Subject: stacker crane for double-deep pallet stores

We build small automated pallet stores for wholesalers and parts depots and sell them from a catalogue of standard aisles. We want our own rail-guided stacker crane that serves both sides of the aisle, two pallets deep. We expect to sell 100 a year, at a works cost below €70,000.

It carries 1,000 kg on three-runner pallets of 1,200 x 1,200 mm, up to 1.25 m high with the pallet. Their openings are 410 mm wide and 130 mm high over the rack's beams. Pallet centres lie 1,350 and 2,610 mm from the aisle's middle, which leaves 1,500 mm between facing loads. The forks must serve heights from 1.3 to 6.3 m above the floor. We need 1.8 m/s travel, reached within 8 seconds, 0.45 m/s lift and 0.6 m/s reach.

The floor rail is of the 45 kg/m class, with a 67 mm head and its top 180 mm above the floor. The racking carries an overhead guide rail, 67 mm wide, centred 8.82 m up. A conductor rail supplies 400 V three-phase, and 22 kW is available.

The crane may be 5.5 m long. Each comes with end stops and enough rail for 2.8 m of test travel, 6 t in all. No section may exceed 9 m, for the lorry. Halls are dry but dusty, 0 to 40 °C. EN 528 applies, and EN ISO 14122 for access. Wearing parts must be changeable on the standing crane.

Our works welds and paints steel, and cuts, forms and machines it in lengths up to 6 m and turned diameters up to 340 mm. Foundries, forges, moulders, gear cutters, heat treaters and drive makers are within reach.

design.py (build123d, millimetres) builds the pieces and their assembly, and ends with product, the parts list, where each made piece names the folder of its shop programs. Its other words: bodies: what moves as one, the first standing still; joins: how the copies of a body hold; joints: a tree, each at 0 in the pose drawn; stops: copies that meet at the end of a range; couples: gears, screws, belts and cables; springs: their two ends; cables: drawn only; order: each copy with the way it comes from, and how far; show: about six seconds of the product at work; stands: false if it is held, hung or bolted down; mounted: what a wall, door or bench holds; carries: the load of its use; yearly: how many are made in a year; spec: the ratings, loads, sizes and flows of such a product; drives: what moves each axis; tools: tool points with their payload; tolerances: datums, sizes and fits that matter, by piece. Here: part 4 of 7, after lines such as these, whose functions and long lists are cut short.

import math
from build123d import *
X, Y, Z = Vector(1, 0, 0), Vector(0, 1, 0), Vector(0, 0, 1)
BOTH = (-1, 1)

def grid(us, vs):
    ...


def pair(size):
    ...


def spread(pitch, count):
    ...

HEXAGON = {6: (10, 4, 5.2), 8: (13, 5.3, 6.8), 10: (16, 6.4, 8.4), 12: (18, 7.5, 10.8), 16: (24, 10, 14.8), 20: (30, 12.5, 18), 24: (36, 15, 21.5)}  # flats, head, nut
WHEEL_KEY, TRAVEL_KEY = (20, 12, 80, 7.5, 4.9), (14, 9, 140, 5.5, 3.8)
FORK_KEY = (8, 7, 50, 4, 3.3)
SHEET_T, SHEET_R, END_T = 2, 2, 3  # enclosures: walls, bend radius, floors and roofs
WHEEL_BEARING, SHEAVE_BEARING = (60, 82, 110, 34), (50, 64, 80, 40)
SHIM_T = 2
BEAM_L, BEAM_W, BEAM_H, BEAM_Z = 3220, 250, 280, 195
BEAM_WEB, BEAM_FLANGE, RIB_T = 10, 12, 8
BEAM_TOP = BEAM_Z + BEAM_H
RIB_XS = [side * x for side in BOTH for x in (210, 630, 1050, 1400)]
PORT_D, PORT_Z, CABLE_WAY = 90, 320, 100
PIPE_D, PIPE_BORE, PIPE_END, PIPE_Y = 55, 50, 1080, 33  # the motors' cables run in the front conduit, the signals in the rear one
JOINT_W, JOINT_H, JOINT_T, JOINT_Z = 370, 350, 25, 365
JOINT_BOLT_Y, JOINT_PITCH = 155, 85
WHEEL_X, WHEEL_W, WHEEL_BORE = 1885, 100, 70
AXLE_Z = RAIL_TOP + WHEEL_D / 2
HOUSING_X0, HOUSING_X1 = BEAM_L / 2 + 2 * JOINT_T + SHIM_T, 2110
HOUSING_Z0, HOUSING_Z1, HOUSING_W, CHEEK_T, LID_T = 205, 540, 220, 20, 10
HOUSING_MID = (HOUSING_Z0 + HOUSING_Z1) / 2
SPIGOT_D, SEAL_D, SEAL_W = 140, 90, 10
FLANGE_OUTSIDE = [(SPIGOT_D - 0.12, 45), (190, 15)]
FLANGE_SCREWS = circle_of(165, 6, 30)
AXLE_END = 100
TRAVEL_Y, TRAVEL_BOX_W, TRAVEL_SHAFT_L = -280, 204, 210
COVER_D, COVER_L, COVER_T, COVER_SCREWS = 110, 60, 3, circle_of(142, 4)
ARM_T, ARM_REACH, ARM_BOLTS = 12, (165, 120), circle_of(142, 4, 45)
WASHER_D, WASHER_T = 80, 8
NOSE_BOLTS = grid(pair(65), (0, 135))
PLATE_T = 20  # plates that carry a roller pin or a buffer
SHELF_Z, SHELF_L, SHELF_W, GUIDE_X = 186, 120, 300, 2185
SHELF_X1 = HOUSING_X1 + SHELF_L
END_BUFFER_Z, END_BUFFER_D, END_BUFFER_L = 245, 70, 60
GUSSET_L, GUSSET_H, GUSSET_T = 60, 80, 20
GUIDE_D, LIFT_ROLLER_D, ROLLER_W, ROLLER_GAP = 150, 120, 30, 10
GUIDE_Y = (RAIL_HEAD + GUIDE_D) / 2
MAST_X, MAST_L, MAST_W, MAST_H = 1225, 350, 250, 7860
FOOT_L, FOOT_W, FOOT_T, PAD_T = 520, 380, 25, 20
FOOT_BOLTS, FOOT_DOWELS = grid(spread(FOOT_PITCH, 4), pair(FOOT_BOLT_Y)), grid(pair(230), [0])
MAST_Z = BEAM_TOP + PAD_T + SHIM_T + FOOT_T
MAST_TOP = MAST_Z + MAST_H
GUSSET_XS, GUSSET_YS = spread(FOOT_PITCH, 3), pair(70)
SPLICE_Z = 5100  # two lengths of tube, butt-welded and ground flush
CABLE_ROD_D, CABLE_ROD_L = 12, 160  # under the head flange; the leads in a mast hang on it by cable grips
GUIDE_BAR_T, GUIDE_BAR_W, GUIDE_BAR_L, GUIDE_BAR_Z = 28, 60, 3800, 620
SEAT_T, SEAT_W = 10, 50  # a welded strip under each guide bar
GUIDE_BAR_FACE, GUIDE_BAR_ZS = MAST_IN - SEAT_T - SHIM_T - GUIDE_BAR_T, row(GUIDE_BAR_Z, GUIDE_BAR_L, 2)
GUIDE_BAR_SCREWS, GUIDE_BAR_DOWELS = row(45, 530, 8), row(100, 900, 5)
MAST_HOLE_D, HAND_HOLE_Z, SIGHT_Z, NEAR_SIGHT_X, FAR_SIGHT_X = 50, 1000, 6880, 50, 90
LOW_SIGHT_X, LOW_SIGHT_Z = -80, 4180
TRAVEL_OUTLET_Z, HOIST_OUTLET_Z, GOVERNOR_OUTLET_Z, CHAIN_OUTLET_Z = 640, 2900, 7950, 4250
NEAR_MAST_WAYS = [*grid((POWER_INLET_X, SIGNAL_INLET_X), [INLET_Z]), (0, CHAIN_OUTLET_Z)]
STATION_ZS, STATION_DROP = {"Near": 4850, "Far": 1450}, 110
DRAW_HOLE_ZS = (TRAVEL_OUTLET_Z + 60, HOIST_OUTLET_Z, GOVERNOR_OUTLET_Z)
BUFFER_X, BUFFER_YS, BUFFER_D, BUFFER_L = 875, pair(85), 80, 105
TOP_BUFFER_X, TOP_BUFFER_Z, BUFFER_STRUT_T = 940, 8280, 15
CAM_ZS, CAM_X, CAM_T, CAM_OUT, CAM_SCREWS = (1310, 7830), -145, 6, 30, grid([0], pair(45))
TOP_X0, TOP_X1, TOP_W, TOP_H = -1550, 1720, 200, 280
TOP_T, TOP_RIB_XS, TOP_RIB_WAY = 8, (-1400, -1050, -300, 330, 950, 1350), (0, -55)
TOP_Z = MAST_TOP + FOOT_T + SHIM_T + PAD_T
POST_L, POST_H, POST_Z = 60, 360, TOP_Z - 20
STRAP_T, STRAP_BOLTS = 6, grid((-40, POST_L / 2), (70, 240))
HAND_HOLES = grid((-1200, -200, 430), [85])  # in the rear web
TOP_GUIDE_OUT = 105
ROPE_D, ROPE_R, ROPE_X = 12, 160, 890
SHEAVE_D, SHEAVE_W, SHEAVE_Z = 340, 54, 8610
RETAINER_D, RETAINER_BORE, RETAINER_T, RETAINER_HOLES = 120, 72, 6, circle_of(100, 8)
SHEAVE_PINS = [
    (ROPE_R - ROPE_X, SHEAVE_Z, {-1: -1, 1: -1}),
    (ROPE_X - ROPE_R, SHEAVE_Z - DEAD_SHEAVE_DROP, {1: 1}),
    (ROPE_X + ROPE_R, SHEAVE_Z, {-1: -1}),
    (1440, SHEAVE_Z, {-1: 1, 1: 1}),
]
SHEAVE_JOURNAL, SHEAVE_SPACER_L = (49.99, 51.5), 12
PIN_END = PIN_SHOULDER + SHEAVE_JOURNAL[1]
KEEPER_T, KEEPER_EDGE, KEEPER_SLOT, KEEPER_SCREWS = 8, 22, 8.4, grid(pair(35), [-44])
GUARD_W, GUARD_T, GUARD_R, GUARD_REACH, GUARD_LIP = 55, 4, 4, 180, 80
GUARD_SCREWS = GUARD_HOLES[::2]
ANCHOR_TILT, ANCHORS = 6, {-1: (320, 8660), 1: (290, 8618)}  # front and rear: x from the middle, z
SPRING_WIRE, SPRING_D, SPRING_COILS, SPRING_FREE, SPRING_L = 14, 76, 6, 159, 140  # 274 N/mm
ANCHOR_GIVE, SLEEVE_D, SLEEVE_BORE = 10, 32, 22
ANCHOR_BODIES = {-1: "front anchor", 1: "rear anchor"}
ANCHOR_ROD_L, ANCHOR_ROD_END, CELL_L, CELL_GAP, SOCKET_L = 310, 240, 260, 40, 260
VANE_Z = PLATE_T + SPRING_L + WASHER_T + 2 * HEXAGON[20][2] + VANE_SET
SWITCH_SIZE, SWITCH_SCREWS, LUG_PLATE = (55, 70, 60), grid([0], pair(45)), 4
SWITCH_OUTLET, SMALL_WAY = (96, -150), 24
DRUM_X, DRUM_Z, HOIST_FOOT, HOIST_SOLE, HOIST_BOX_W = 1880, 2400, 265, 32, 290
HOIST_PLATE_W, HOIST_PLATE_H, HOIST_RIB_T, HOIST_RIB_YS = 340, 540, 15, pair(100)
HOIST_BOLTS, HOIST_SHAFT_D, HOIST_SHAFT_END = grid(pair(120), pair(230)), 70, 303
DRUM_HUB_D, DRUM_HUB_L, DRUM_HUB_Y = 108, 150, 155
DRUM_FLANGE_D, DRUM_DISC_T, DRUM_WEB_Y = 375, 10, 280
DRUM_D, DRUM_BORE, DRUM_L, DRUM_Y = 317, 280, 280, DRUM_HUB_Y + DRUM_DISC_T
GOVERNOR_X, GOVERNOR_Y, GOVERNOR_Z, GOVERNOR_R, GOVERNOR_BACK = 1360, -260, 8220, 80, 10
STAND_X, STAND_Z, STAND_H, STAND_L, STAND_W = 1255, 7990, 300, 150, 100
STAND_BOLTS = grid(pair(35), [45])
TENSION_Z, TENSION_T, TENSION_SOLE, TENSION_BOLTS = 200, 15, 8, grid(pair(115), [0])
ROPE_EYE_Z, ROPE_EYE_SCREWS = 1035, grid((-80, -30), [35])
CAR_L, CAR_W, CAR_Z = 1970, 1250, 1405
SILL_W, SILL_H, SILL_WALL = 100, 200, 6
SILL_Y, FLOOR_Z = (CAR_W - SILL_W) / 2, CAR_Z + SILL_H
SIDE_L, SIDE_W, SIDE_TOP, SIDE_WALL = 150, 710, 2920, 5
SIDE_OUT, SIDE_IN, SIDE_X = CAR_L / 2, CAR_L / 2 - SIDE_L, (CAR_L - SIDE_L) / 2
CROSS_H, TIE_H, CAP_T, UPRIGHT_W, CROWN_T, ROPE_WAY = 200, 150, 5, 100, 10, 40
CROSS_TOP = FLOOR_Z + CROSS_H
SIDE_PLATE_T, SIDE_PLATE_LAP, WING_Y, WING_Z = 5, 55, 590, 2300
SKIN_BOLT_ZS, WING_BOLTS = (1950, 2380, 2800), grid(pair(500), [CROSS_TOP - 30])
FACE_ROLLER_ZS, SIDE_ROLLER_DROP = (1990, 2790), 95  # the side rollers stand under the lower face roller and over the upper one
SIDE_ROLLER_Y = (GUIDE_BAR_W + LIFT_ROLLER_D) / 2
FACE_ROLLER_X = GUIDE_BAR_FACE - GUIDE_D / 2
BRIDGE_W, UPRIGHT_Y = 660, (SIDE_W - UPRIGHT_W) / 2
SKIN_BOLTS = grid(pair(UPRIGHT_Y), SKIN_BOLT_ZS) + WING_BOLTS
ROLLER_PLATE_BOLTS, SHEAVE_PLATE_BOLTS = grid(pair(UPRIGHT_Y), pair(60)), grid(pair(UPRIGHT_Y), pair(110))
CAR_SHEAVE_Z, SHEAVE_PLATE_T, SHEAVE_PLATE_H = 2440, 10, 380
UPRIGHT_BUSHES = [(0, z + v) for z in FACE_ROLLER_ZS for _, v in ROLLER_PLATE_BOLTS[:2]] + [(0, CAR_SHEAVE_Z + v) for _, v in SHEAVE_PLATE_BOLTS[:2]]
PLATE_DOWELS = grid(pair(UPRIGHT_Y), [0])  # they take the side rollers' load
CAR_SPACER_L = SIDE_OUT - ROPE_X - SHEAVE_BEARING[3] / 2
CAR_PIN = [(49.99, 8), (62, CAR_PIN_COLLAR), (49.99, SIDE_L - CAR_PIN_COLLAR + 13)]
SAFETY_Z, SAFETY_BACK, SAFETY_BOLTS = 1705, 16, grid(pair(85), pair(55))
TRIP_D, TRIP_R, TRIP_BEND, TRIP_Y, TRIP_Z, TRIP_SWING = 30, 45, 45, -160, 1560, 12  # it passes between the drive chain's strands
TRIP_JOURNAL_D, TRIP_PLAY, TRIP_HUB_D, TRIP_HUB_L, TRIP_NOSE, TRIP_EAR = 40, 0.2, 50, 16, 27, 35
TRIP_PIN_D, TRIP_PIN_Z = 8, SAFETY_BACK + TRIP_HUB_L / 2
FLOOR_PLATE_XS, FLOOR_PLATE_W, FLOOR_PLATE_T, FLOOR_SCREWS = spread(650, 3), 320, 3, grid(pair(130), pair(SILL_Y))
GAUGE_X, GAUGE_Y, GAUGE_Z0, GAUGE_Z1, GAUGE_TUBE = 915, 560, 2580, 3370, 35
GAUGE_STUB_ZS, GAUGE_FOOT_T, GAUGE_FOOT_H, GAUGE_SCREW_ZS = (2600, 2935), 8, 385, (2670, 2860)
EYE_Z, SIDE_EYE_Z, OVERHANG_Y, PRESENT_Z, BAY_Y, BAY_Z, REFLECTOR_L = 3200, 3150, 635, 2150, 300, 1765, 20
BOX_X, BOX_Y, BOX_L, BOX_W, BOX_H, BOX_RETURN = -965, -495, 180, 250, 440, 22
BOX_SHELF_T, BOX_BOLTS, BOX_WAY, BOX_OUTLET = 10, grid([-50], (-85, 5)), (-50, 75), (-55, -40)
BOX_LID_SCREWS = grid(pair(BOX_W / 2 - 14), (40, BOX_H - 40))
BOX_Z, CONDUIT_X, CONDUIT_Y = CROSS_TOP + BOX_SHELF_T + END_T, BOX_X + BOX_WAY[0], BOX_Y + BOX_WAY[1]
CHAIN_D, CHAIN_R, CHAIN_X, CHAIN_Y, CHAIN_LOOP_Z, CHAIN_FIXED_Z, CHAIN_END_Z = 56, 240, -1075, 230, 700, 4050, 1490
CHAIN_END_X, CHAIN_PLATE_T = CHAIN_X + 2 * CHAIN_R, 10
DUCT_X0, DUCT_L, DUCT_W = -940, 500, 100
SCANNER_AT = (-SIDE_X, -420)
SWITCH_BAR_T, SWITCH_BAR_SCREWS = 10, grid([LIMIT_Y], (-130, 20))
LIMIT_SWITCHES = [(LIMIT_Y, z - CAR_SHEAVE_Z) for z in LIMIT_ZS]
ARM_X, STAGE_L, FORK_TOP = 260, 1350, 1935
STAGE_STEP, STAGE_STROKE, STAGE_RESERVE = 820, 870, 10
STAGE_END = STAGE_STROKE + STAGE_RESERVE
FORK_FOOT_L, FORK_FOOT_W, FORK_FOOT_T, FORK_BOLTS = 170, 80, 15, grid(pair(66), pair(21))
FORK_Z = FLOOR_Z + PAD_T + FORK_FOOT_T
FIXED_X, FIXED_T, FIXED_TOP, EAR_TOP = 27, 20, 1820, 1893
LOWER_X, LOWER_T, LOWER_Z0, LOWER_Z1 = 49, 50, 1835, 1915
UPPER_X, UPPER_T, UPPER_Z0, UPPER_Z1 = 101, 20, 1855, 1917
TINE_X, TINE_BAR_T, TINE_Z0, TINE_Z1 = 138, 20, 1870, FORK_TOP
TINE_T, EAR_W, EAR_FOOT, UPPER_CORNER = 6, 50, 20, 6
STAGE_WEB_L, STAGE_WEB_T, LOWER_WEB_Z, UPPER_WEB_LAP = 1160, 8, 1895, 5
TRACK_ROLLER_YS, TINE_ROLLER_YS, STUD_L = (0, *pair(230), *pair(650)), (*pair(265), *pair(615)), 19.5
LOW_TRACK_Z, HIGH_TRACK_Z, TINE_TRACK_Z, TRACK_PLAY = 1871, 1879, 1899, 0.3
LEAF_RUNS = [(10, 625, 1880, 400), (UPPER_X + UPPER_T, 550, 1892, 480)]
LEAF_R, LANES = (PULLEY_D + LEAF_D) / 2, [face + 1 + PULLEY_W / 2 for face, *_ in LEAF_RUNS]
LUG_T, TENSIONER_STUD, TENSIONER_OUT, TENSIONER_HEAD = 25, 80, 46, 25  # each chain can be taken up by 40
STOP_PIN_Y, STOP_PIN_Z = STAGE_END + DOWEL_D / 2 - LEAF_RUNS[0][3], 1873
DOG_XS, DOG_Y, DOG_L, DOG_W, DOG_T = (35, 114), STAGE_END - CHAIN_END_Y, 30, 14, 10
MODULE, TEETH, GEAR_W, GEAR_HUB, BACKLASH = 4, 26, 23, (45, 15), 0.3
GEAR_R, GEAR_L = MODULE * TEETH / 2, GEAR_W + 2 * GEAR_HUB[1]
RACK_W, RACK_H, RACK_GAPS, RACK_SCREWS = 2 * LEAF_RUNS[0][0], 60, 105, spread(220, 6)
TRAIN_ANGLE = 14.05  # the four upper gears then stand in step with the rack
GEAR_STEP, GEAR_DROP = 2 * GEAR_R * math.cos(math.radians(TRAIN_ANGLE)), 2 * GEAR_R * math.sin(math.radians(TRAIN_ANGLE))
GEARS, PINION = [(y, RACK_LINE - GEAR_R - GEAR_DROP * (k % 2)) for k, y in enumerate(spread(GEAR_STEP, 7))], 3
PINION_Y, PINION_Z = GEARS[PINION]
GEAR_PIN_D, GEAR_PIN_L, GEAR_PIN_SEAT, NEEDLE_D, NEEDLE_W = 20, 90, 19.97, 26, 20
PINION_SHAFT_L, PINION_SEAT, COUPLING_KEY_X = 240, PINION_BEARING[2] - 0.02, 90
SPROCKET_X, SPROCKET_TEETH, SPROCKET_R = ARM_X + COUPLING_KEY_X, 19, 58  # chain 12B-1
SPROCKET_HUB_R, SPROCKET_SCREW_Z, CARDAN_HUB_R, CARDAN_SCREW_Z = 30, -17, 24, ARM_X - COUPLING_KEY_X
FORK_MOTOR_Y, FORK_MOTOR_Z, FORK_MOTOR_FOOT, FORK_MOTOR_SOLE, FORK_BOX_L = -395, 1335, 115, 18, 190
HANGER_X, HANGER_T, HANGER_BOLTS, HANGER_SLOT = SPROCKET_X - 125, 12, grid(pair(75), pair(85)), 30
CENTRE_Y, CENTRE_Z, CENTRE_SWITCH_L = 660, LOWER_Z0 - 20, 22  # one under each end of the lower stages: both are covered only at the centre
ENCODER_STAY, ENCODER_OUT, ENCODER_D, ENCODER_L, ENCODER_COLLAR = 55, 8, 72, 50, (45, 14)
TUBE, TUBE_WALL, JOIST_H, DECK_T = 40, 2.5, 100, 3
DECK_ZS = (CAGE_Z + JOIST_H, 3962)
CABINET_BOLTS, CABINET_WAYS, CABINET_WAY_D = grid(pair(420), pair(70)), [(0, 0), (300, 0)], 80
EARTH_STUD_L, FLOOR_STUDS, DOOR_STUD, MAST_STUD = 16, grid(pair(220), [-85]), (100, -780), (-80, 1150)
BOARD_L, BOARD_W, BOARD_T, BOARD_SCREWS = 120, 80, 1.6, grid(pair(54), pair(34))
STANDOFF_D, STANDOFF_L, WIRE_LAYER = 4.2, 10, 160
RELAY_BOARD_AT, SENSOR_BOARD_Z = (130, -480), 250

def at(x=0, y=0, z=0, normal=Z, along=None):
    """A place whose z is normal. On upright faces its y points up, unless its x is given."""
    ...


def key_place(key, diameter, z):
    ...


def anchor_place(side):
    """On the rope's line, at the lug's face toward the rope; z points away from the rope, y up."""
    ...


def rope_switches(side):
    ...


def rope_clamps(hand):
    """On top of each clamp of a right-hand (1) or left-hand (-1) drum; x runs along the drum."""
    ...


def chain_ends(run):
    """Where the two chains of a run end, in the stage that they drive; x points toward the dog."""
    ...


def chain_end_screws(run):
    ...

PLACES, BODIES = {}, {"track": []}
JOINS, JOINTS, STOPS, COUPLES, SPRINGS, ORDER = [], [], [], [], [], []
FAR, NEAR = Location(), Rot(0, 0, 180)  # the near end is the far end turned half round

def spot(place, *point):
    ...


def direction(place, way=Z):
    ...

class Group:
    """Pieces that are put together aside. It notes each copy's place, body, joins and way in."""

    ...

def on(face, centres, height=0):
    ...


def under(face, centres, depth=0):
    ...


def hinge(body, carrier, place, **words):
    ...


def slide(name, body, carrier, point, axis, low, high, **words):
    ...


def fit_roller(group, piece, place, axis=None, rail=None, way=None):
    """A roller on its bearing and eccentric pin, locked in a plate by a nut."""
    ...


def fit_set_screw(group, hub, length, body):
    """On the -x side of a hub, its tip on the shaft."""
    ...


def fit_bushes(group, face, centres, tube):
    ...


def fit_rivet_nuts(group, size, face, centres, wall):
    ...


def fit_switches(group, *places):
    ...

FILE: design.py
def sheave_group(carrier, frame):
    """A sheave with its bearing, about the rope's plane."""
    body = f"sheave {len(PLACES.get('Sheave', [])) + 1}"
    unit = Group(body, body, frame)
    sheave = unit.put("Sheave", Pos(0, 0, -SHEAVE_W / 2))
    unit.bearing("Sheave", Pos(0, 0, -SHEAVE_BEARING[3] / 2), (carrier, []), (body, sheave), Z)
    inner = at(z=-SHEAVE_BEARING[3] / 2, normal=-Z)
    unit.put("Sheave retainer", inner, at(z=SHEAVE_BEARING[3] / 2) * Rot(0, 0, 360 / len(RETAINER_HOLES)))
    unit.put("Cap screw M6x55", *on(inner, RETAINER_HOLES[::2], RETAINER_T))
    hinge(body, carrier, frame)
    return unit

def bottom_beam():
    beam = Group("bottom beam", "frame")
    sole = beam.put("Bottom sole", at(z=BEAM_Z))
    ribs = beam.put("Bottom rib", *[at(x - RIB_T / 2, 0, BEAM_Z + BEAM_H / 2, X) for x in RIB_XS], way=Z, weld=sole)
    level = BEAM_Z + BEAM_H / 2
    conduits = beam.put("Beam conduit", *[at(0, y, level, X) for y in pair(PIPE_Y)], travel=BEAM_L, weld=ribs[:3] + ribs[4:7])
    webs = beam.put("Bottom web", *[turn * at(0, BEAM_WEB - BEAM_W / 2, BEAM_Z, -Y) for turn in (FAR, NEAR)], weld=sole + ribs)
    cover = beam.put("Bottom cover", at(z=BEAM_TOP - BEAM_FLANGE), weld=webs)
    beam.put("Joint plate", *[end * at(BEAM_L / 2, 0, JOINT_Z, X) for end in (FAR, NEAR)], weld=webs + cover)
    beam.put("Foot pad", *[end * at(MAST_X, 0, BEAM_TOP) for end in (FAR, NEAR)], weld=webs + cover)
    beam.put("Tension bracket", at(GOVERNOR_X, GOVERNOR_Y, TENSION_Z), way=-Y, weld=webs[:1])
    for k, end in enumerate((FAR, NEAR), 1):
        beam.put("Dowel 16x40", *on(end * at(MAST_X, 0, BEAM_TOP), FOOT_DOWELS), press=[f"Foot pad-{k}"])
        beam.put("Cable sleeve", end * at(MAST_X, 0, BEAM_TOP + PAD_T), press=[f"Foot pad-{k}"])
        beam.put("Lift buffer", *on(end * at(BUFFER_X, 0, BEAM_TOP + PAD_T), grid([0], BUFFER_YS)))
    for side, web in zip(BOTH, webs):
        through_port = [X * side * (MAST_X - PIPE_END), Z * (PORT_Z - level), Y * side * BEAM_W]
        for y, conduit in zip(pair(PIPE_Y), conduits):
            beam.put(f"Grommet {PIPE_BORE}", at(side * PIPE_END, y, level, X * side), way=through_port, press=[conduit])
        beam.put("Port plug", at(side * MAST_X, side * BEAM_W / 2, PORT_Z, Y * side), snap=[web])
    return beam


def wheel_housing(end, body):
    driven = end is FAR
    rail = "Floor rail-1" if driven else "Floor rail-2"
    housing = Group(body + " housing", "frame", end)
    joint = housing.put("Joint plate", at(HOUSING_X0 - JOINT_T, 0, JOINT_Z, X))
    cheeks = housing.put("Cheek", *[at(WHEEL_X, y, AXLE_Z, -Y) for y in (CHEEK_T - HOUSING_W / 2, HOUSING_W / 2)], way=X, weld=joint)
    housing.put("Housing front", at(HOUSING_X1 - CHEEK_T, 0, HOUSING_MID, X), weld=cheeks)
    housing.put("Housing lid", at(HOUSING_X0, 0, HOUSING_Z1 - LID_T), weld=cheeks + joint)
    for side, cheek in zip(BOTH, cheeks):
        ribs = [at(HOUSING_X0, side * HOUSING_W / 2, JOINT_Z + z + side * GUSSET_T / 2, -Z * side, Y * side) for z in spread(JOINT_PITCH, 3)]
        housing.put("Gusset", *ribs, way=Y * side, weld=[cheek, *joint])

    shaft = Group(body + " axle", body, end * at(WHEEL_X, 0, AXLE_Z, -Y))
    axle = shaft.put("Drive axle" if driven else "Idler axle", Pos(0, 0, -AXLE_END))
    shaft.put("Key 20x12x80", key_place(WHEEL_KEY, WHEEL_BORE, 0))
    wheel = housing.put("Wheel", at(WHEEL_X, WHEEL_W / 2, AXLE_Z, -Y), way=-Z, travel=350, body=body, press=axle)
    housing.add(shaft, Y)
    housing.put("Axle spacer", at(WHEEL_X, -WHEEL_W / 2, AXLE_Z, -Y), body=body)
    for side in BOTH:
        face = at(WHEEL_X, side * HOUSING_W / 2, AXLE_Z, Y * side)
        unit = Group(f"{body} bearing {'front' if side < 0 else 'rear'}", "frame", end * face)
        flange = unit.put("Bearing flange", Pos(0, 0, -FLANGE_OUTSIDE[0][1]))
        unit.bearing("Wheel", Pos(0, 0, AXLE_END - HOUSING_W / 2 - WHEEL_BEARING[3]), (body, axle), ("frame", flange), -Z)
        unit.put("Lip seal" if driven and side < 0 else "Sealing cap", Pos(0, 0, FLANGE_OUTSIDE[1][1] - SEAL_W), press=flange)
        housing.add(unit, Y * side)
        housing.put("Cap screw M10x30", *on(face, FLANGE_SCREWS, FLANGE_OUTSIDE[1][1]))
    hinge(body, "frame", end * at(WHEEL_X, 0, AXLE_Z, Y))
    COUPLES.append({"follows": body, "drive": "travel", "between": [wheel[0], rail], "friction": True})

    bracket = Group(body + " guide bracket", "frame", end)
    shelf = bracket.put("Guide shelf", at(HOUSING_X1, 0, SHELF_Z))
    nose = bracket.put("Nose plate", at(HOUSING_X1, 0, HOUSING_MID, X), way=Z, weld=shelf)
    ribs = bracket.put("Nose rib", *[at(HOUSING_X1 + PLATE_T, y + GUSSET_T / 2, SHELF_Z + PLATE_T, -Y) for y in pair(35)], way=Z, weld=shelf + nose)
    bracket.put("Buffer plate", at(SHELF_X1, 0, END_BUFFER_Z, X), weld=shelf + ribs)
    bracket.put("End buffer", at(SHELF_X1 + PLATE_T, 0, END_BUFFER_Z, X))
    for y in pair(GUIDE_Y):
        fit_roller(bracket, "Guide roller", at(GUIDE_X, y, SHELF_Z, -Z), "travel", rail)
    housing.add(bracket, X)
    housing.put("Bolt M16x40", *on(at(HOUSING_X1, 0, HOUSING_MID, X), NOSE_BOLTS, PLATE_T))
    return housing


def fit_travel_drive(base):
    centre = at(WHEEL_X, TRAVEL_Y, AXLE_Z, -Y)
    drive = Group("travel drive", "frame")
    drive.step([drive.copy("Travel gearmotor", Pos(centre.position)), drive.copy("Travel hollow shaft", centre, "drive wheel")], Z)
    arm = centre * Pos(0, 0, -TRAVEL_BOX_W / 2 - ARM_T)
    drive.put("Torque arm", arm, way=Y)
    drive.put("Bolt M12x30", *under(arm, ARM_BOLTS))
    base.put("Key 14x9x140", centre * key_place(TRAVEL_KEY, 50, 0), body="drive wheel")
    base.add(drive, -Y)
    base.put("Torque bush", *under(arm, [ARM_REACH]), way=Z)
    base.put("Bolt M16x90", *on(arm, [ARM_REACH], ARM_T))
    base.put("End washer", centre * Pos(0, 0, TRAVEL_SHAFT_L / 2), body="drive wheel")
    base.put("Bolt M20x45", centre * Pos(0, 0, TRAVEL_SHAFT_L / 2 + WASHER_T), body="drive wheel")
    base.put("Shaft cover", centre * Pos(0, 0, TRAVEL_BOX_W / 2))
    base.put("Cap screw M6x12", *on(centre, COVER_SCREWS, TRAVEL_BOX_W / 2 + COVER_T))


def mast(end, name):
    """The weldment with its two guide bars; its frame's x points outward from the mast's middle."""
    group = Group(f"{name.lower()} mast", "frame", end * Pos(MAST_X, 0))
    lower = group.put(f"{name} lower mast", at(z=MAST_Z))
    upper = group.put(f"{name} upper mast", at(z=SPLICE_Z), weld=lower)
    hanger = group.put("Cable rod", at(z=MAST_TOP - CABLE_ROD_D / 2, normal=X), way=Z)
    for level, tube, inside in ((at(z=MAST_Z), lower, []), (at(z=MAST_TOP, normal=-Z), upper, hanger)):
        flange = group.put("Mast flange", level * Pos(0, 0, -FOOT_T), way=direction(level, -Z), weld=tube + inside)
        for turn in (FAR, NEAR):
            gussets = [at(x - GUSSET_T / 2, MAST_W / 2, 0, X) for x in GUSSET_XS]
            group.put("Gusset", *[level * turn * place for place in gussets], way=direction(level * turn, Y), weld=tube + flange)
            gussets = [at(MAST_L / 2, y + GUSSET_T / 2, 0, -Y) for y in GUSSET_YS]
            group.put("Gusset", *[level * turn * place for place in gussets], way=direction(turn, X), weld=tube + flange)
    for z, tubes in zip(GUIDE_BAR_ZS, (lower, lower + upper)):
        group.put("Guide bar seat", at(-(MAST_L + SEAT_T) / 2, 0, z), way=-X, weld=tubes)
    bracket = group.put("Buffer bracket", at(TOP_BUFFER_X - MAST_X, 0, TOP_BUFFER_Z), way=-X, weld=upper)
    group.put("Buffer strut", at(2 - FOOT_L / 2, 0, TOP_BUFFER_Z + PLATE_T, X), way=-X, weld=bracket + flange)
    outer, front, rear = at(MAST_L / 2, 0, 0, X), end * at(0, -MAST_W / 2, 0, -Y), end * at(0, MAST_W / 2, 0, Y)
    if end is FAR:
        ribs = group.put("Hoist rib", *[at(MAST_L / 2, y + HOIST_RIB_T / 2, DRUM_Z, -Y) for y in HOIST_RIB_YS], way=X, weld=lower)
        group.put("Hoist plate", at(DRUM_X - HOIST_FOOT - PLATE_T - MAST_X, 0, DRUM_Z, X), weld=ribs)
        stand = group.put("Governor stand", at(STAND_X - MAST_X, -(MAST_W + STAND_W) / 2, STAND_Z), way=-Y, weld=upper)
        fit_bushes(group, at(STAND_X - MAST_X, -MAST_W / 2 - STAND_W, STAND_Z, -Y), STAND_BOLTS, stand)
        group.put("Rope eye", at(MAST_L / 2, 0, ROPE_EYE_Z), way=X)
        group.put("Cap screw M6x12", *on(outer * Pos(0, ROPE_EYE_Z), ROPE_EYE_SCREWS, 4))
        group.put("Mast plug", *on(front, [(FAR_SIGHT_X, SIGHT_Z)]), snap=upper)
        group.put(f"Grommet {MAST_HOLE_D}", *on(outer, grid([0], (TRAVEL_OUTLET_Z, HOIST_OUTLET_Z))), press=lower)
        group.put(f"Grommet {MAST_HOLE_D}", outer * Pos(0, GOVERNOR_OUTLET_Z), press=upper)
        for z in DRAW_HOLE_ZS:
            group.put("Mast plug", rear * Pos(0, z), snap=lower if z < SPLICE_Z else upper)
    else:
        group.put("Cage pad", *on(outer, [(0, z - JOIST_H / 2) for z in DECK_ZS]), weld=lower)
        group.put("Earth stud", outer * Pos(*MAST_STUD), weld=lower)
        group.put("Chain bracket", NEAR * at(CHAIN_X + MAST_X, CHAIN_Y, CHAIN_FIXED_Z), way=-Y, weld=lower)
        for cam in on(front, grid([-CAM_X], CAM_ZS)):
            group.put("Cam spacer", cam)
            group.put("Limit cam", cam * Pos(0, 0, CAM_OUT))
            group.put("Cap screw M6x45", *on(cam, CAM_SCREWS, CAM_OUT + CAM_T))
        group.put("Mast plug", front * Pos(-NEAR_SIGHT_X, SIGHT_Z), snap=upper)
        group.put("Mast plug", front * Pos(-LOW_SIGHT_X, LOW_SIGHT_Z), outer * Pos(0, HAND_HOLE_Z), snap=lower)
        group.put(f"Grommet {MAST_HOLE_D}", *on(rear, NEAR_MAST_WAYS), press=lower)
    station = rear * Pos(0, STATION_ZS[name])
    group.put(f"Grommet {SMALL_WAY}", station * Pos(0, -STATION_DROP), press=lower)
    group.put("Stop station", station)
    group.put("Cap screw M6x12", *on(station, SWITCH_SCREWS, LUG_PLATE))
    group.put("Top buffer", at(TOP_BUFFER_X - MAST_X, 0, TOP_BUFFER_Z, -Z))
    for z in GUIDE_BAR_ZS:
        bar, face = group.put("Guide bar", at(GUIDE_BAR_FACE - MAST_X + GUIDE_BAR_T / 2, 0, z), way=-X), at(GUIDE_BAR_FACE - MAST_X, 0, z, -X)
        group.put("Guide bar screw", *on(face, grid([0], GUIDE_BAR_SCREWS), -0.5), travel=65)
        group.put("Guide bar shim", *[screw * Rot(0, 0, -90) for screw in on(face, grid([0], GUIDE_BAR_SCREWS), -GUIDE_BAR_T - SHIM_T)], way=-Y)
        group.put("Dowel 16x35", *on(face, grid([0], GUIDE_BAR_DOWELS), -39), press=bar)
    return group


def top_beam():
    beam = Group("top beam", "frame")
    sole = beam.put("Top sole", at(z=TOP_Z))
    ribs = beam.put("Top rib", *[at(x - TOP_T / 2, 0, TOP_Z + TOP_H / 2, X) for x in TOP_RIB_XS], way=Z, weld=sole)
    for x, rib in zip(TOP_RIB_XS[1:4], ribs[1:]):
        beam.put(f"Grommet {CABINET_WAY_D}", at(x + TOP_T / 2, 0, TOP_Z + TOP_H / 2, X) * Pos(*TOP_RIB_WAY), press=[rib])
    webs = beam.put("Top front web", at(0, TOP_T - TOP_W / 2, TOP_Z, -Y), weld=sole + ribs)
    webs += beam.put("Top rear web", at(0, TOP_W / 2, TOP_Z, -Y), way=Y, weld=sole + ribs)
    cover = beam.put("Top cover", at(z=TOP_Z + TOP_H - TOP_T), weld=webs)
    pads = beam.put("Head pad", *[at(x, 0, TOP_Z - PAD_T) for x in pair(MAST_X)], way=-Z, weld=webs + sole)
    ends = [Pos(TOP_X1, 0), Pos(TOP_X0, 0) * NEAR]
    for end in ends:
        post = beam.put("Roller post", end * at(POST_L / 2, 0, POST_Z), way=direction(end, X))
        shelf = beam.put("Top shelf", end * at(z=POST_Z + POST_H), weld=post)
        beam.put("Gusset", *[end * at(POST_L, y - GUSSET_T / 2, POST_Z + POST_H, Y, X) for y in pair(50)], way=direction(end, X), weld=post + shelf)
        for side in BOTH:
            face, bolts = end * at(0, side * TOP_W / 2, TOP_Z, Y * side), [(-side * u, v) for u, v in STRAP_BOLTS]
            fit_bushes(beam, face, bolts[:2], [webs[face.position.Y > 0]])
            fit_bushes(beam, face, bolts[2:], post)
            beam.put("Post strap", end * at(0, side * (TOP_W + STRAP_T) / 2 + STRAP_T / 2, TOP_Z, -Y), way=direction(face))
            beam.put("Bolt M12x20", *on(face, bolts, STRAP_T))
    for side, web in zip(BOTH, webs):
        lug = beam.put("Anchor lug", anchor_place(side), way=Y * side, weld=[web])
        beam.put("Anchor sleeve", anchor_place(side) * Pos(0, 0, PLATE_T), weld=lug)
    for x, pad in zip(pair(MAST_X), pads):
        beam.put("Dowel 16x40", *under(at(x, 0, TOP_Z), FOOT_DOWELS), press=[pad])
    beam.put("Cable sleeve", at(-MAST_X, 0, TOP_Z - PAD_T, -Z), press=pads[:1])
    beam.put("Hand hole plug", *[at(x, TOP_W / 2, TOP_Z + z, Y) for x, z in HAND_HOLES], snap=webs[1:])
    for end, y in grid(ends, pair(GUIDE_Y)):
        fit_roller(beam, "Top roller", end * at(TOP_GUIDE_OUT, y, POST_Z + POST_H + PLATE_T))

    for side, web in zip(BOTH, webs):
        lug, (x, z) = anchor_place(side), ANCHORS[side]
        fit_switches(beam, *rope_switches(side))
        outlet = at(-side * (x + SWITCH_OUTLET[0]), side * TOP_W / 2, z + SWITCH_OUTLET[1], Y * side)
        beam.put(f"Grommet {SMALL_WAY}", outlet, press=[web])
        body, seat = ANCHOR_BODIES[side], lug * Pos(0, 0, PLATE_T + SPRING_L)
        beam.put("Anchor rod", lug * Pos(0, 0, ANCHOR_ROD_END), body=body)
        nut = beam.put("Nut M20", *under(lug, [(0, 0)]), body=body)
        inner_nut = beam.put("Nut M20", seat * Pos(0, 0, -HEXAGON[20][2]), travel=140, body=body)
        spring = beam.put("Anchor spring", lug * Pos(0, 0, PLATE_T))[0]
        beam.put("End washer", seat, body=body)
        beam.put("Nut M20", seat * Pos(0, 0, WASHER_T), travel=100, body=body)
        beam.put("Nut M20", lug * Pos(0, 0, VANE_Z - HEXAGON[20][2]), travel=60, body=body)
        beam.put("Anchor vane", lug * Pos(0, 0, VANE_Z), body=body)
        beam.put("Nut M20", lug * Pos(0, 0, VANE_Z + GUARD_T), body=body)
        beam.put("Nut M20", *under(lug, [(0, 0)], CELL_GAP - HEXAGON[20][2]), body=body)  # locks the load cell
        cell = lug * Pos(0, 0, -CELL_GAP - CELL_L)
        beam.put("Load cell", cell, way=direction(lug, -Z), body=body)
        socket = Group(f"{body} socket", body, cell)
        socket.put("Wedge socket", FAR)
        socket.put("Nut M20", at(normal=-Z), way=Z, travel=60)  # locks the socket against the rope's twist
        beam.add(socket, direction(lug, -Z), 200)
        slide(body, body, "frame", spot(lug, 0, 0, SPRING_L / 2), direction(lug, -Z), 0, ANCHOR_GIVE)
        SPRINGS.append({"copy": spring, "from": ["frame", list(spot(lug, 0, 0, PLATE_T))], "to": [body, list(seat.position)]})
        STOPS.append({"joint": body, "at": 0, "between": [*nut, f"Anchor lug-{len(SPRINGS)}"]})
        STOPS.append({"joint": body, "at": ANCHOR_GIVE, "between": [*inner_nut, f"Anchor sleeve-{len(SPRINGS)}"]})

    for x, z, sides in SHEAVE_PINS:
        first = min(sides)
        face = at(x, first * TOP_W / 2, z, Y * first)
        beam.put("Long sheave pin" if len(sides) == 2 else "Short sheave pin", at(x, first * PIN_END, z, -Y * first), way=Y * first)
        beam.put("Keeper", face, way=[-Z * 12, Y * first * 150])
        beam.put("Bolt M8x16", *on(face, KEEPER_SCREWS, KEEPER_T))
        for side, arm in sides.items():
            beam.add(sheave_group("frame", at(x, side * ROPE_R, z, Y * side)), Y * side)
            beam.put("Sheave spacer", at(x, side * (ROPE_R + SHEAVE_BEARING[3] / 2), z, Y * side))
            guard = at(x, side * (ROPE_R + SHEAVE_BEARING[3] / 2 + SHEAVE_SPACER_L), z, Y * side)
            beam.put("Rope guard", guard * Rot(0, 0, 90 if arm == side else 0))
            beam.put("Bolt M8x16", *on(guard, GUARD_SCREWS, GUARD_T))
    return beam


def hoist():
    unit = Group("hoist", "drums", Pos(DRUM_X, 0, DRUM_Z))
    unit.step([unit.copy("Hoist gearmotor", FAR, "frame"), unit.copy("Hoist shaft", at(normal=-Y))], Z)
    for side, hand in zip(BOTH, ("Right", "Left")):
        axis = at(normal=Y * side, along=X)
        drum = Group(f"{hand.lower()}-hand drum", "drums", unit.frame * axis)
        hub = drum.put("Drum hub", Pos(0, 0, DRUM_HUB_Y))
        discs = drum.put("Drum flange", Pos(0, 0, DRUM_Y - DRUM_DISC_T), weld=hub)
        discs += drum.put("Drum web", Pos(0, 0, DRUM_WEB_Y), weld=hub)
        shell = drum.put(f"{hand} drum shell", Pos(0, 0, DRUM_Y), weld=discs)
        drum.put("Drum flange", Pos(0, 0, DRUM_Y + DRUM_L), weld=shell)
        for piece in ("Rope clamp", "Bolt M12x35"):
            drum.put(piece, *[Pos(0, 0, DRUM_Y) * clamp for clamp in rope_clamps(-side)])
        unit.put("Key 20x12x80", axis * key_place(WHEEL_KEY, HOIST_SHAFT_D, DRUM_HUB_Y + DRUM_HUB_L / 2))
        unit.add(drum, Y * side)
        unit.put("End washer", axis * Pos(0, 0, DRUM_HUB_Y + DRUM_HUB_L))
        unit.put("Bolt M20x45", axis * Pos(0, 0, DRUM_HUB_Y + DRUM_HUB_L + WASHER_T))
    hinge("drums", "frame", at(DRUM_X, 0, DRUM_Z, Y))
    # Two falls: the drums take in two millimetres of rope for each that the carriage rises.
    COUPLES.append({"follows": "drums", "drive": "lift", "ratio": math.degrees(2 / ROPE_R), "cable": True})
    return unit


def fit_tensioners(stage, run):
    _, _, z, y = LEAF_RUNS[run]
    lugs = [at(side * LANES[run], side * y, z - LEAF_R, -Y * side) for side in BOTH]
    stage.put("Nut M6", *lugs)
    stage.put("Chain tensioner", *[lug * Pos(0, 0, TENSIONER_OUT) for lug in lugs], travel=50)
    stage.put("Nut M6", *[lug * at(0, 0, -LUG_T, -Z) for lug in lugs], travel=15)


def fit_pulley(arm, body, run, side, seat, way):
    face, y, z, _ = LEAF_RUNS[run]
    arm.put("Chain roller", at(side * face, -side * y - (run + 1) * STAGE_STEP, z, X * side), way=way, body=body, press=[seat])


def fit_dogs(stage, run, z, seats):
    return [stage.put("Stop dog", turn * at(DOG_XS[run], -DOG_Y, z), weld=[seat])[0] for turn, seat in zip((NEAR, FAR), seats)]


def fit_chain_ends(arm, body, run, top, dogs):
    """They go in once their stage is run on, and keep it on if a chain breaks."""
    stage = Pos(0, -(run + 2) * STAGE_STEP)
    for side, end, dog in zip(BOTH, chain_ends(run), dogs):
        end_block = arm.put("Chain end", stage * end, way=[Y * side * 320, Z * 100], body=body)
        STOPS.append({"joint": body, "at": STAGE_STEP - side * STAGE_END, "between": [*end_block, dog]})
    arm.put("Sunk screw M6x16", *on(stage, chain_end_screws(run), top - 0.5), body=body)


def stage_bodies(name):
    """The cardan shaft and the chains keep the arms in step, so both lower stages, and both tines, count as one body."""
    return "carriage", "lower stages", f"{name} upper stage", "tines"


def gear_angle(k):
    """How gear k of the train is turned to mesh with the rack, or with the gear before it."""
    if k % 2 == 0:
        return 90 + math.degrees((STAGE_STEP + GEARS[k][0]) / GEAR_R)
    return 180 - 2 * TRAIN_ANGLE + 180 / TEETH - gear_angle(k - 1)


def fit_gears(fixed, x, name, plates):
    """Returns each gear's copy and body."""
    gears, bodies = [], []
    for k, (y, z) in enumerate(GEARS):
        axis = at(0, y, z, X) * Rot(0, 0, gear_angle(k))
        into_mesh = [Vector(0, GEAR_STEP, GEAR_DROP * (-1) ** k) / 4, -Z * 220]
        if k == PINION:
            bodies.append("pinions")
            unit = Group(f"{name} pinion shaft", "pinions", fixed.frame * axis)
            shaft = unit.put("Pinion shaft", Pos(0, 0, -PINION_SHAFT_L / 2))
            unit.put("Key 8x7x50", key_place(FORK_KEY, 25, 0))
            gears += fixed.put("Fork pinion", axis * Pos(0, 0, -GEAR_L / 2), way=into_mesh, body="pinions")
            fixed.add(unit, X)
            for side, plate in zip(BOTH, plates):
                fixed.bearing("Pinion", at(side * FIXED_X, y, z, X * side), ("pinions", shaft), ("carriage", [plate]), X * side)
            fixed.put("Key 8x7x50", *[axis * key_place(FORK_KEY, 25, u) for u in pair(COUPLING_KEY_X) if x + u > -ARM_X], body="pinions")
        else:
            bodies.append(f"{name} gear {k + 1}")
            unit = Group(bodies[-1], bodies[-1], fixed.frame * axis)
            gears += unit.put("Fork gear", Pos(0, 0, -GEAR_L / 2))
            unit.put("Needle bush", *[at(z=side * (GEAR_L / 2 - 1 - NEEDLE_W), normal=Z * side) for side in BOTH], press=gears[-1:])
            fixed.add(unit, into_mesh)
            fixed.put(f"Hardened pin {GEAR_PIN_D}x{GEAR_PIN_L}", axis * Pos(0, 0, -GEAR_PIN_L / 2), press=plates)
            hinge(bodies[-1], "carriage", unit.frame)
    return gears, bodies


def fork_arm(x, name):
    fixed = Group(f"{name} arm", "carriage", Pos(x, 0))
    lower, upper, top = (Group(f"{name} stage {k}", stage_bodies(name)[k], Pos(x, -k * STAGE_STEP)) for k in (1, 2, 3))

    plates = fixed.put("Fixed stage plate", at(-FIXED_X - FIXED_T, 0, FORK_Z, X))
    feet = fixed.put("Fork foot", *[at(0, y, FORK_Z - FORK_FOOT_T) for y in pair(SILL_Y)], way=-Z, weld=plates)
    plates += fixed.put("Fixed stage plate", at(FIXED_X, 0, FORK_Z, X), way=Z, weld=feet)
    fixed.put("Fixed stage end", *[at(0, side * (STAGE_L / 2 - 2 * FORK_FOOT_T), FORK_Z, Y * side) for side in BOTH], weld=plates)
    lug = at(0, LEAF_RUNS[0][3] + LUG_T, FIXED_TOP, -Y)
    lugs = [fixed.put("Fixed chain lug", turn * lug, way=Z, weld=[plate])[0] for turn, plate in zip((NEAR, FAR), plates)]
    fit_tensioners(fixed, 0)
    gears, bodies = fit_gears(fixed, x, name, plates)
    for side, plate in zip(BOTH, plates):
        fixed.put("Long track roller", *on(at(side * (FIXED_X + FIXED_T), 0, LOW_TRACK_Z, X * side), grid(TRACK_ROLLER_YS, [0])), press=[plate])

    # The rack is laid in mesh, and the lower stage is run in over it.
    spine = Group(f"{name} rack", lower.body, fixed.frame)
    rack = spine.put("Rack", at(-RACK_W / 2, -STAGE_STEP, LOWER_WEB_Z, -Z, Y))
    for side, lug in zip(BOTH, lugs):
        pin = spine.put("Grooved pin 16x35", at(side * (0.5 - RACK_W / 2), -side * STOP_PIN_Y - STAGE_STEP, STOP_PIN_Z, X * side), press=rack)
        STOPS.append({"joint": "forks", "at": STAGE_STEP + side * STAGE_END, "between": [*pin, lug]})
    fit_pulley(spine, lower.body, 0, -1, rack[0], -X)
    fixed.add(spine, Z)
    web = lower.put("Lower stage web", at(z=LOWER_WEB_Z))
    dogs = fit_dogs(lower, 0, LOWER_WEB_Z + STAGE_WEB_T, web * 2)
    for turn in (NEAR, FAR):
        bar = lower.put("Lower stage bar", turn * at(LOWER_X, 0, LOWER_Z0, X), weld=web)
        lower.put("Lower chain lug", turn * at(0, LEAF_RUNS[1][3] + LUG_T, LOWER_Z0, -Y), way=-Z, weld=bar)
    fit_tensioners(lower, 1)
    fixed.add(lower, -Y, 1400)
    fixed.put("Cap screw M8x20", *on(at(0, -STAGE_STEP, LOWER_WEB_Z), grid([0], RACK_SCREWS), STAGE_WEB_T), body=lower.body)
    fit_pulley(fixed, lower.body, 0, 1, rack[0], [X * 21, -Y * 150])

    web = upper.put("Upper stage web", at(z=UPPER_Z1))
    bars = upper.put("Upper stage bar", *[at(side * UPPER_X, 0, UPPER_Z0, X * side) for side in BOTH], weld=web)
    tine_dogs = fit_dogs(upper, 1, UPPER_Z1, bars)
    for side, bar in zip(BOTH, bars):
        upper.put("Track roller", *on(at(side * UPPER_X, 0, HIGH_TRACK_Z, -X * side), grid(TRACK_ROLLER_YS, [0])), way=[-X * side * 25, -Z * 100], press=[bar])
        upper.put("Tine roller", *on(at(side * (UPPER_X + UPPER_T), 0, TINE_TRACK_Z, X * side), grid(TINE_ROLLER_YS, [0])), press=[bar])
    fixed.add(upper, -Y, 600)
    fit_chain_ends(fixed, upper.body, 0, UPPER_Z1 + STAGE_WEB_T, dogs)
    for side, bar in zip(BOTH, bars):
        fit_pulley(fixed, upper.body, 1, side, bar, X * side)

    tine = top.put("Tine", at(z=TINE_Z1 - TINE_T))
    top.put("Tine bar", *[at(side * TINE_X, 0, TINE_Z0, X * side) for side in BOTH], weld=tine)
    fixed.add(top, -Y, 600)
    fit_chain_ends(fixed, top.body, 1, FORK_TOP, tine_dogs)
    switch = at(FIXED_X + FIXED_T, math.copysign(CENTRE_Y, x), CENTRE_Z, X)
    fixed.put("Centre switch", switch)
    fixed.put("Cap screw M6x30", switch * Pos(0, 0, CENTRE_SWITCH_L))

    COUPLES.append({"follows": bodies[0], "drive": "forks", "ratio": -math.degrees(1 / GEAR_R), "between": [gears[0], rack[0]]})
    for k in range(1, len(GEARS)):
        if not any(couple["follows"] == bodies[k] for couple in COUPLES):
            COUPLES.append({"follows": bodies[k], "drive": bodies[k - 1], "ratio": -1, "between": [gears[k], gears[k - 1]]})
    return fixed


def fit_forks(car):
    axis = at(0, PINION_Y, PINION_Z, X)
    keyed = axis * Rot(0, 0, gear_angle(PINION))
    forks = Group("forks", "carriage")
    forks.add(fork_arm(-ARM_X, "near"), Z)
    forks.put("Cardan shaft", keyed, body="pinions")
    forks.add(fork_arm(ARM_X, "far"), X)
    forks.put("Torque limiter", keyed * Pos(0, 0, SPROCKET_X), body="pinions")
    fit_set_screw(forks, keyed * Pos(0, 0, SPROCKET_X + SPROCKET_SCREW_Z), 16, "pinions")
    face = at(-ARM_X - FIXED_X - FIXED_T - ENCODER_OUT, PINION_Y, PINION_Z, -X)
    forks.step([forks.copy("Fork encoder", face), forks.copy("Fork encoder hub", face, "pinions")], -X)
    forks.put("Cap screw M6x20", face * Pos(0, -ENCODER_STAY, 2))
    for hub in (face * Pos(0, 0, ENCODER_L + 8), *[keyed * Pos(0, 0, z) for z in pair(CARDAN_SCREW_Z)]):
        fit_set_screw(forks, hub, 10, "pinions")
    hinge("pinions", "carriage", axis)

    motor = at(SPROCKET_X, FORK_MOTOR_Y, FORK_MOTOR_Z, X)
    drive = Group("fork drive", "fork motor")
    shaft = drive.copy("Fork motor shaft", motor)
    drive.step([drive.copy("Fork gearmotor", at(HANGER_X, FORK_MOTOR_Y, FORK_MOTOR_Z), "carriage"), shaft], Z)
    drive.put("Key 8x7x50", motor * key_place(FORK_KEY, 25, 0))
    drive.put("Sprocket", motor)
    fit_set_screw(drive, motor * Pos(0, 0, SPROCKET_SCREW_Z), 16, "fork motor")
    car.add(drive, -Z)
    hanger = at(HANGER_X, FORK_MOTOR_Y, FORK_MOTOR_Z + FORK_MOTOR_FOOT)
    car.put("Bolt M12x45", *on(hanger, HANGER_BOLTS, HANGER_T), way=[Z * 55, X * 300, -Z * 400])
    car.put("Nut M12", *under(hanger, HANGER_BOLTS, FORK_MOTOR_SOLE))
    hinge("fork motor", "carriage", motor)

    car.add(forks, Z)
    for x, y in grid(pair(ARM_X), pair(SILL_Y)):
        car.put("Bolt M12x30", *on(at(x, y, FORK_Z), FORK_BOLTS))
    chain = car.copy("Drive chain", at(*motor.position, X, (0, PINION_Y - FORK_MOTOR_Y, PINION_Z - FORK_MOTOR_Z)))
    car.steps.append({"put": [chain], "in_place": "opened"})
    COUPLES.append({"follows": "fork motor", "drive": "pinions", "between": ["Sprocket-1", "Torque limiter-1"], "belt": chain})


def fit_board(group, piece, face, sheet):
    """A board on four clinch standoffs; face is the sheet's far side, z toward the board."""
    group.put("Standoff", *on(face, BOARD_SCREWS), way=direction(face, -Z), press=sheet)
    group.put(piece, face * Pos(0, 0, STANDOFF_L))
    group.put("Cap screw M3x6", *on(face, BOARD_SCREWS, STANDOFF_L + BOARD_T))


def gauge_frame(side):
    frame = Group("front gauge frame" if side is FAR else "rear gauge frame", "carriage", side)
    bar = frame.put("Gauge bar", at(0, -GAUGE_Y, GAUGE_Z1 - GAUGE_TUBE / 2, X))
    for end in BOTH:
        x = end * GAUGE_X
        leg = frame.put("Gauge leg", at(x, -GAUGE_Y, GAUGE_Z0, Z, -X * end), way=-Z, weld=bar)
        stubs = frame.put("Gauge stub", *[at(x, GAUGE_TUBE / 2 - GAUGE_Y, z, Y) for z in GAUGE_STUB_ZS], weld=leg)
        frame.put("Gauge foot", at(x, -SIDE_W / 2, GAUGE_Z0, -Y), way=Y, weld=stubs)
        eye = at(end * (GAUGE_X - GAUGE_TUBE / 2), -GAUGE_Y, EYE_Z, -X * end)
        fit_rivet_nuts(frame, 6, eye, [(0, 0)], leg)
        near = spot(side, x, 0, 0).X < 0
        frame.put("Photo sensor" if near else "Reflector", eye)
        if near:
            outer = at(x, -GAUGE_Y - GAUGE_TUBE / 2, SIDE_EYE_Z, -Y)
            fit_rivet_nuts(frame, 6, outer, [(0, 0)], leg)
            frame.put("Overhang sensor", outer)
    return frame

def carriage():
    car = Group("carriage", "carriage")
    sills = car.put("Sill", at(-CAR_L / 2, SILL_Y, CAR_Z + SILL_H / 2, X))
    ties = car.put("Tie beam", *[at(x, 0, FLOOR_Z - TIE_H / 2, -Y) for x in pair(SIDE_X)], weld=sills)
    sills += car.put("Sill", at(-CAR_L / 2, -SILL_Y, CAR_Z + SILL_H / 2, X), way=-Y, weld=ties)
    for y, sill in zip((SILL_Y, -SILL_Y), sills):
        car.put("Sill cap", *[at(end * CAR_L / 2, y, CAR_Z + SILL_H / 2, X * end) for end in BOTH], weld=[sill])
        car.put("Fork pad", *[at(x, y, FLOOR_Z) for x in pair(ARM_X)], weld=[sill])
    car.put("Motor hanger", at(HANGER_X, FORK_MOTOR_Y, FORK_MOTOR_Z + FORK_MOTOR_FOOT), weld=sills[1:])
    car.put("Chain driver", at(CHAIN_END_X, CHAIN_Y, CHAIN_END_Z), way=X, weld=ties[:1])
    car.put("Cable duct", at(DUCT_X0, -SILL_Y + 40, CAR_Z - DUCT_W / 2, X), way=-Z, weld=sills[1:])
    for end in (FAR, NEAR):
        cross = car.put("Cross beam", end * at(SIDE_X, 0, FLOOR_Z + CROSS_H / 2, -Y), way=Z, weld=sills + [ties.pop()])
        car.put("Cross cap", *[end * at(SIDE_X, side * (CAR_W / 2 - CAP_T), FLOOR_Z + CROSS_H / 2, Y * side) for side in BOTH], weld=cross)
        uprights = car.put("Upright", *[end * at(SIDE_X, y, CROSS_TOP) for y in pair(UPRIGHT_Y)], weld=cross)
        fit_bushes(car, end * at(SIDE_OUT, 0, SAFETY_Z, X), SAFETY_BOLTS, cross)
        for y, upright in zip(pair(UPRIGHT_Y), uprights):
            fit_bushes(car, end * at(SIDE_OUT, y, 0, X), UPRIGHT_BUSHES, [upright])
            fit_bushes(car, end * at(SIDE_IN, y, 0, -X), grid([0], SKIN_BOLT_ZS), [upright])
        fit_bushes(car, end * at(SIDE_IN, 0, 0, -X), WING_BOLTS, cross)
        car.put("Crown plate", end * at(SIDE_X, 0, SIDE_TOP), weld=uprights)
        car.put("Lifting eye", *[end * at(SIDE_X, y, SIDE_TOP + CROWN_T) for y in pair(UPRIGHT_Y)])
    car.put("Box shelf", at(BOX_X, BOX_Y, CROSS_TOP), weld=cross)

    hubs = []
    for k, end in enumerate((FAR, NEAR), 1):
        outward, inward, rail = direction(end, X), direction(end, -X), f"Guide bar-{2 * k - 1}"
        axis = end * at(0, 0, CAR_SHEAVE_Z, X)
        cradle = Group(f"sheave plate {k}", "carriage", axis * Pos(0, 0, SIDE_OUT))
        cradle.put("Sheave guard", at(normal=-Z), weld=cradle.put("Sheave plate", FAR))
        car.add(cradle, outward)
        car.put("Bolt M12x25", *on(axis, SHEAVE_PLATE_BOLTS, SIDE_OUT + SHEAVE_PLATE_T))
        car.put("Carriage spacer", axis * Pos(0, 0, SIDE_OUT - CAR_SPACER_L), way=inward)
        car.add(sheave_group("carriage", axis * Pos(0, 0, ROPE_X)), inward)
        car.put("Carriage pin", axis * Pos(0, 0, SIDE_IN - CAR_PIN[0][1]), way=inward)
        car.put("Side plate", end * at(SIDE_IN, 0, CROSS_TOP, -X))
        car.put("Bolt M12x20", *on(end * at(SIDE_IN, 0, 0, -X), SKIN_BOLTS, SIDE_PLATE_T))
        car.put("Reflector" if end is FAR else "Photo sensor", end * at(SIDE_IN - SIDE_PLATE_T, 0, PRESENT_Z, -X))
        for level, z, turn in zip(("lower", "upper"), FACE_ROLLER_ZS, (0, 180)):
            bridge = Group(f"{level} roller plate {k}", "carriage", end * Pos(0, 0, z) * Rot(turn, 0, 0))
            face, lug = at(SIDE_OUT, 0, 0, X), at(FACE_ROLLER_X, ROLLER_GAP + ROLLER_W / 2, 0, -Y)
            plate = bridge.put("Roller plate", face)
            bridge.put("Roller lug", lug * Pos(0, 0, -PLATE_T), way=-X, weld=plate)
            fit_roller(bridge, "Guide roller", lug * Rot(0, 0, 90), "lift", rail, [-Y * 60, -X * 200])
            for place in on(face, grid(pair(SIDE_ROLLER_Y), [-SIDE_ROLLER_DROP]), PLATE_T):
                fit_roller(bridge, "Side roller", place * Rot(0, 0, 90), "lift", rail, [-Z * 200])
            car.add(bridge, outward)
            car.put("Bolt M12x35", *on(bridge.frame * face, ROLLER_PLATE_BOLTS, PLATE_T))
            car.put("Dowel 16x40", *on(bridge.frame * face, PLATE_DOWELS, PLATE_T - 40), press=plate)
        hubs.append(Pos(0, TRIP_Y) * end * at(SIDE_OUT, 0, TRIP_Z, X))
        car.step([car.copy("Safety gear", end * at(SIDE_OUT, 0, SAFETY_Z, X)), car.copy("Safety gear hub", hubs[-1], "trip")], outward)
        car.put("Bolt M12x30", *on(end * at(SIDE_OUT, 0, SAFETY_Z, X), SAFETY_BOLTS, SAFETY_BACK))
    bar = at(-SIDE_OUT - SHEAVE_PLATE_T, 0, CAR_SHEAVE_Z, -X)
    car.put("Switch bar", bar)
    car.put("Cap screw M6x20", *on(bar, SWITCH_BAR_SCREWS, SWITCH_BAR_T))
    fit_switches(car, *on(bar, LIMIT_SWITCHES, SWITCH_BAR_T))
    shaft = car.put("Trip shaft", at(0, TRIP_Y, TRIP_Z, -Z), way=X, travel=2100, body="trip")
    for k, hub in enumerate(hubs, 1):
        car.put("Spring pin", hub * at(0, TRIP_HUB_D / 2, TRIP_PIN_Z, -Y), travel=50, body="trip", press=[*shaft, f"Safety gear hub-{k}"])
    hinge("trip", "carriage", hubs[0] * Pos(0, 0, SAFETY_BACK / 2), range=[-TRIP_SWING, 0])
    STOPS.extend({"joint": "trip", "at": angle, "between": ["Safety gear hub-1", "Safety gear-1"]} for angle in (-TRIP_SWING, 0))
    scanner = at(*SCANNER_AT, FLOOR_Z - TIE_H, -Z)
    car.put("Rack scanner", scanner)
    car.put("Cap screw M6x12", *on(scanner, SWITCH_SCREWS, LUG_PLATE))

    for x in FLOOR_PLATE_XS:
        car.put("Floor plate" if x else "Middle floor plate", at(x, 0, FLOOR_Z))
        car.put("Cap screw M6x12", *on(at(x, 0, FLOOR_Z), FLOOR_SCREWS, FLOOR_PLATE_T))
    for side in (FAR, NEAR):
        foot = side * at(0, BAY_Y, FLOOR_Z + FLOOR_PLATE_T)
        fit_rivet_nuts(car, 6, foot, SWITCH_SCREWS, ["Middle floor plate-1"])
        car.put("Bay sensor", foot)
        car.put("Cap screw M6x16", *on(foot, SWITCH_SCREWS, LUG_PLATE))
    car.put("Reflector", *[at(SIDE_X, side * CAR_W / 2, FLOOR_Z + CROSS_H / 2, Y * side) for side in BOTH])
    fit_forks(car)

    box = Group("carriage box", "carriage", Pos(BOX_X, BOX_Y, BOX_Z))
    shell = box.put("Box shell", FAR)
    box.put("Box floor", at(z=-END_T), way=-Z, weld=shell)
    box.put("Box roof", at(z=BOX_H), weld=shell)
    fit_rivet_nuts(box, 4, at(-BOX_L / 2, 0, 0, -X), BOX_LID_SCREWS, shell)
    fit_board(box, "Sensor board", at(BOX_L / 2, 0, SENSOR_BOARD_Z, -X), shell)
    car.add(box, -Y)
    car.put("Cap screw M8x12", *on(box.frame, BOX_BOLTS))
    lid = box.frame * at(-BOX_L / 2, 0, 0, -X)
    car.put("Box lid", lid)
    car.put("Cap screw M4x12", *on(lid, BOX_LID_SCREWS, SHEET_T))
    for side in (FAR, NEAR):
        car.add(gauge_frame(side), direction(side, -Y))
        car.put("Cap screw M5x16", *on(side * at(0, -SIDE_W / 2, 0, -Y), grid(pair(GAUGE_X), GAUGE_SCREW_ZS), GAUGE_FOOT_T))
    return car
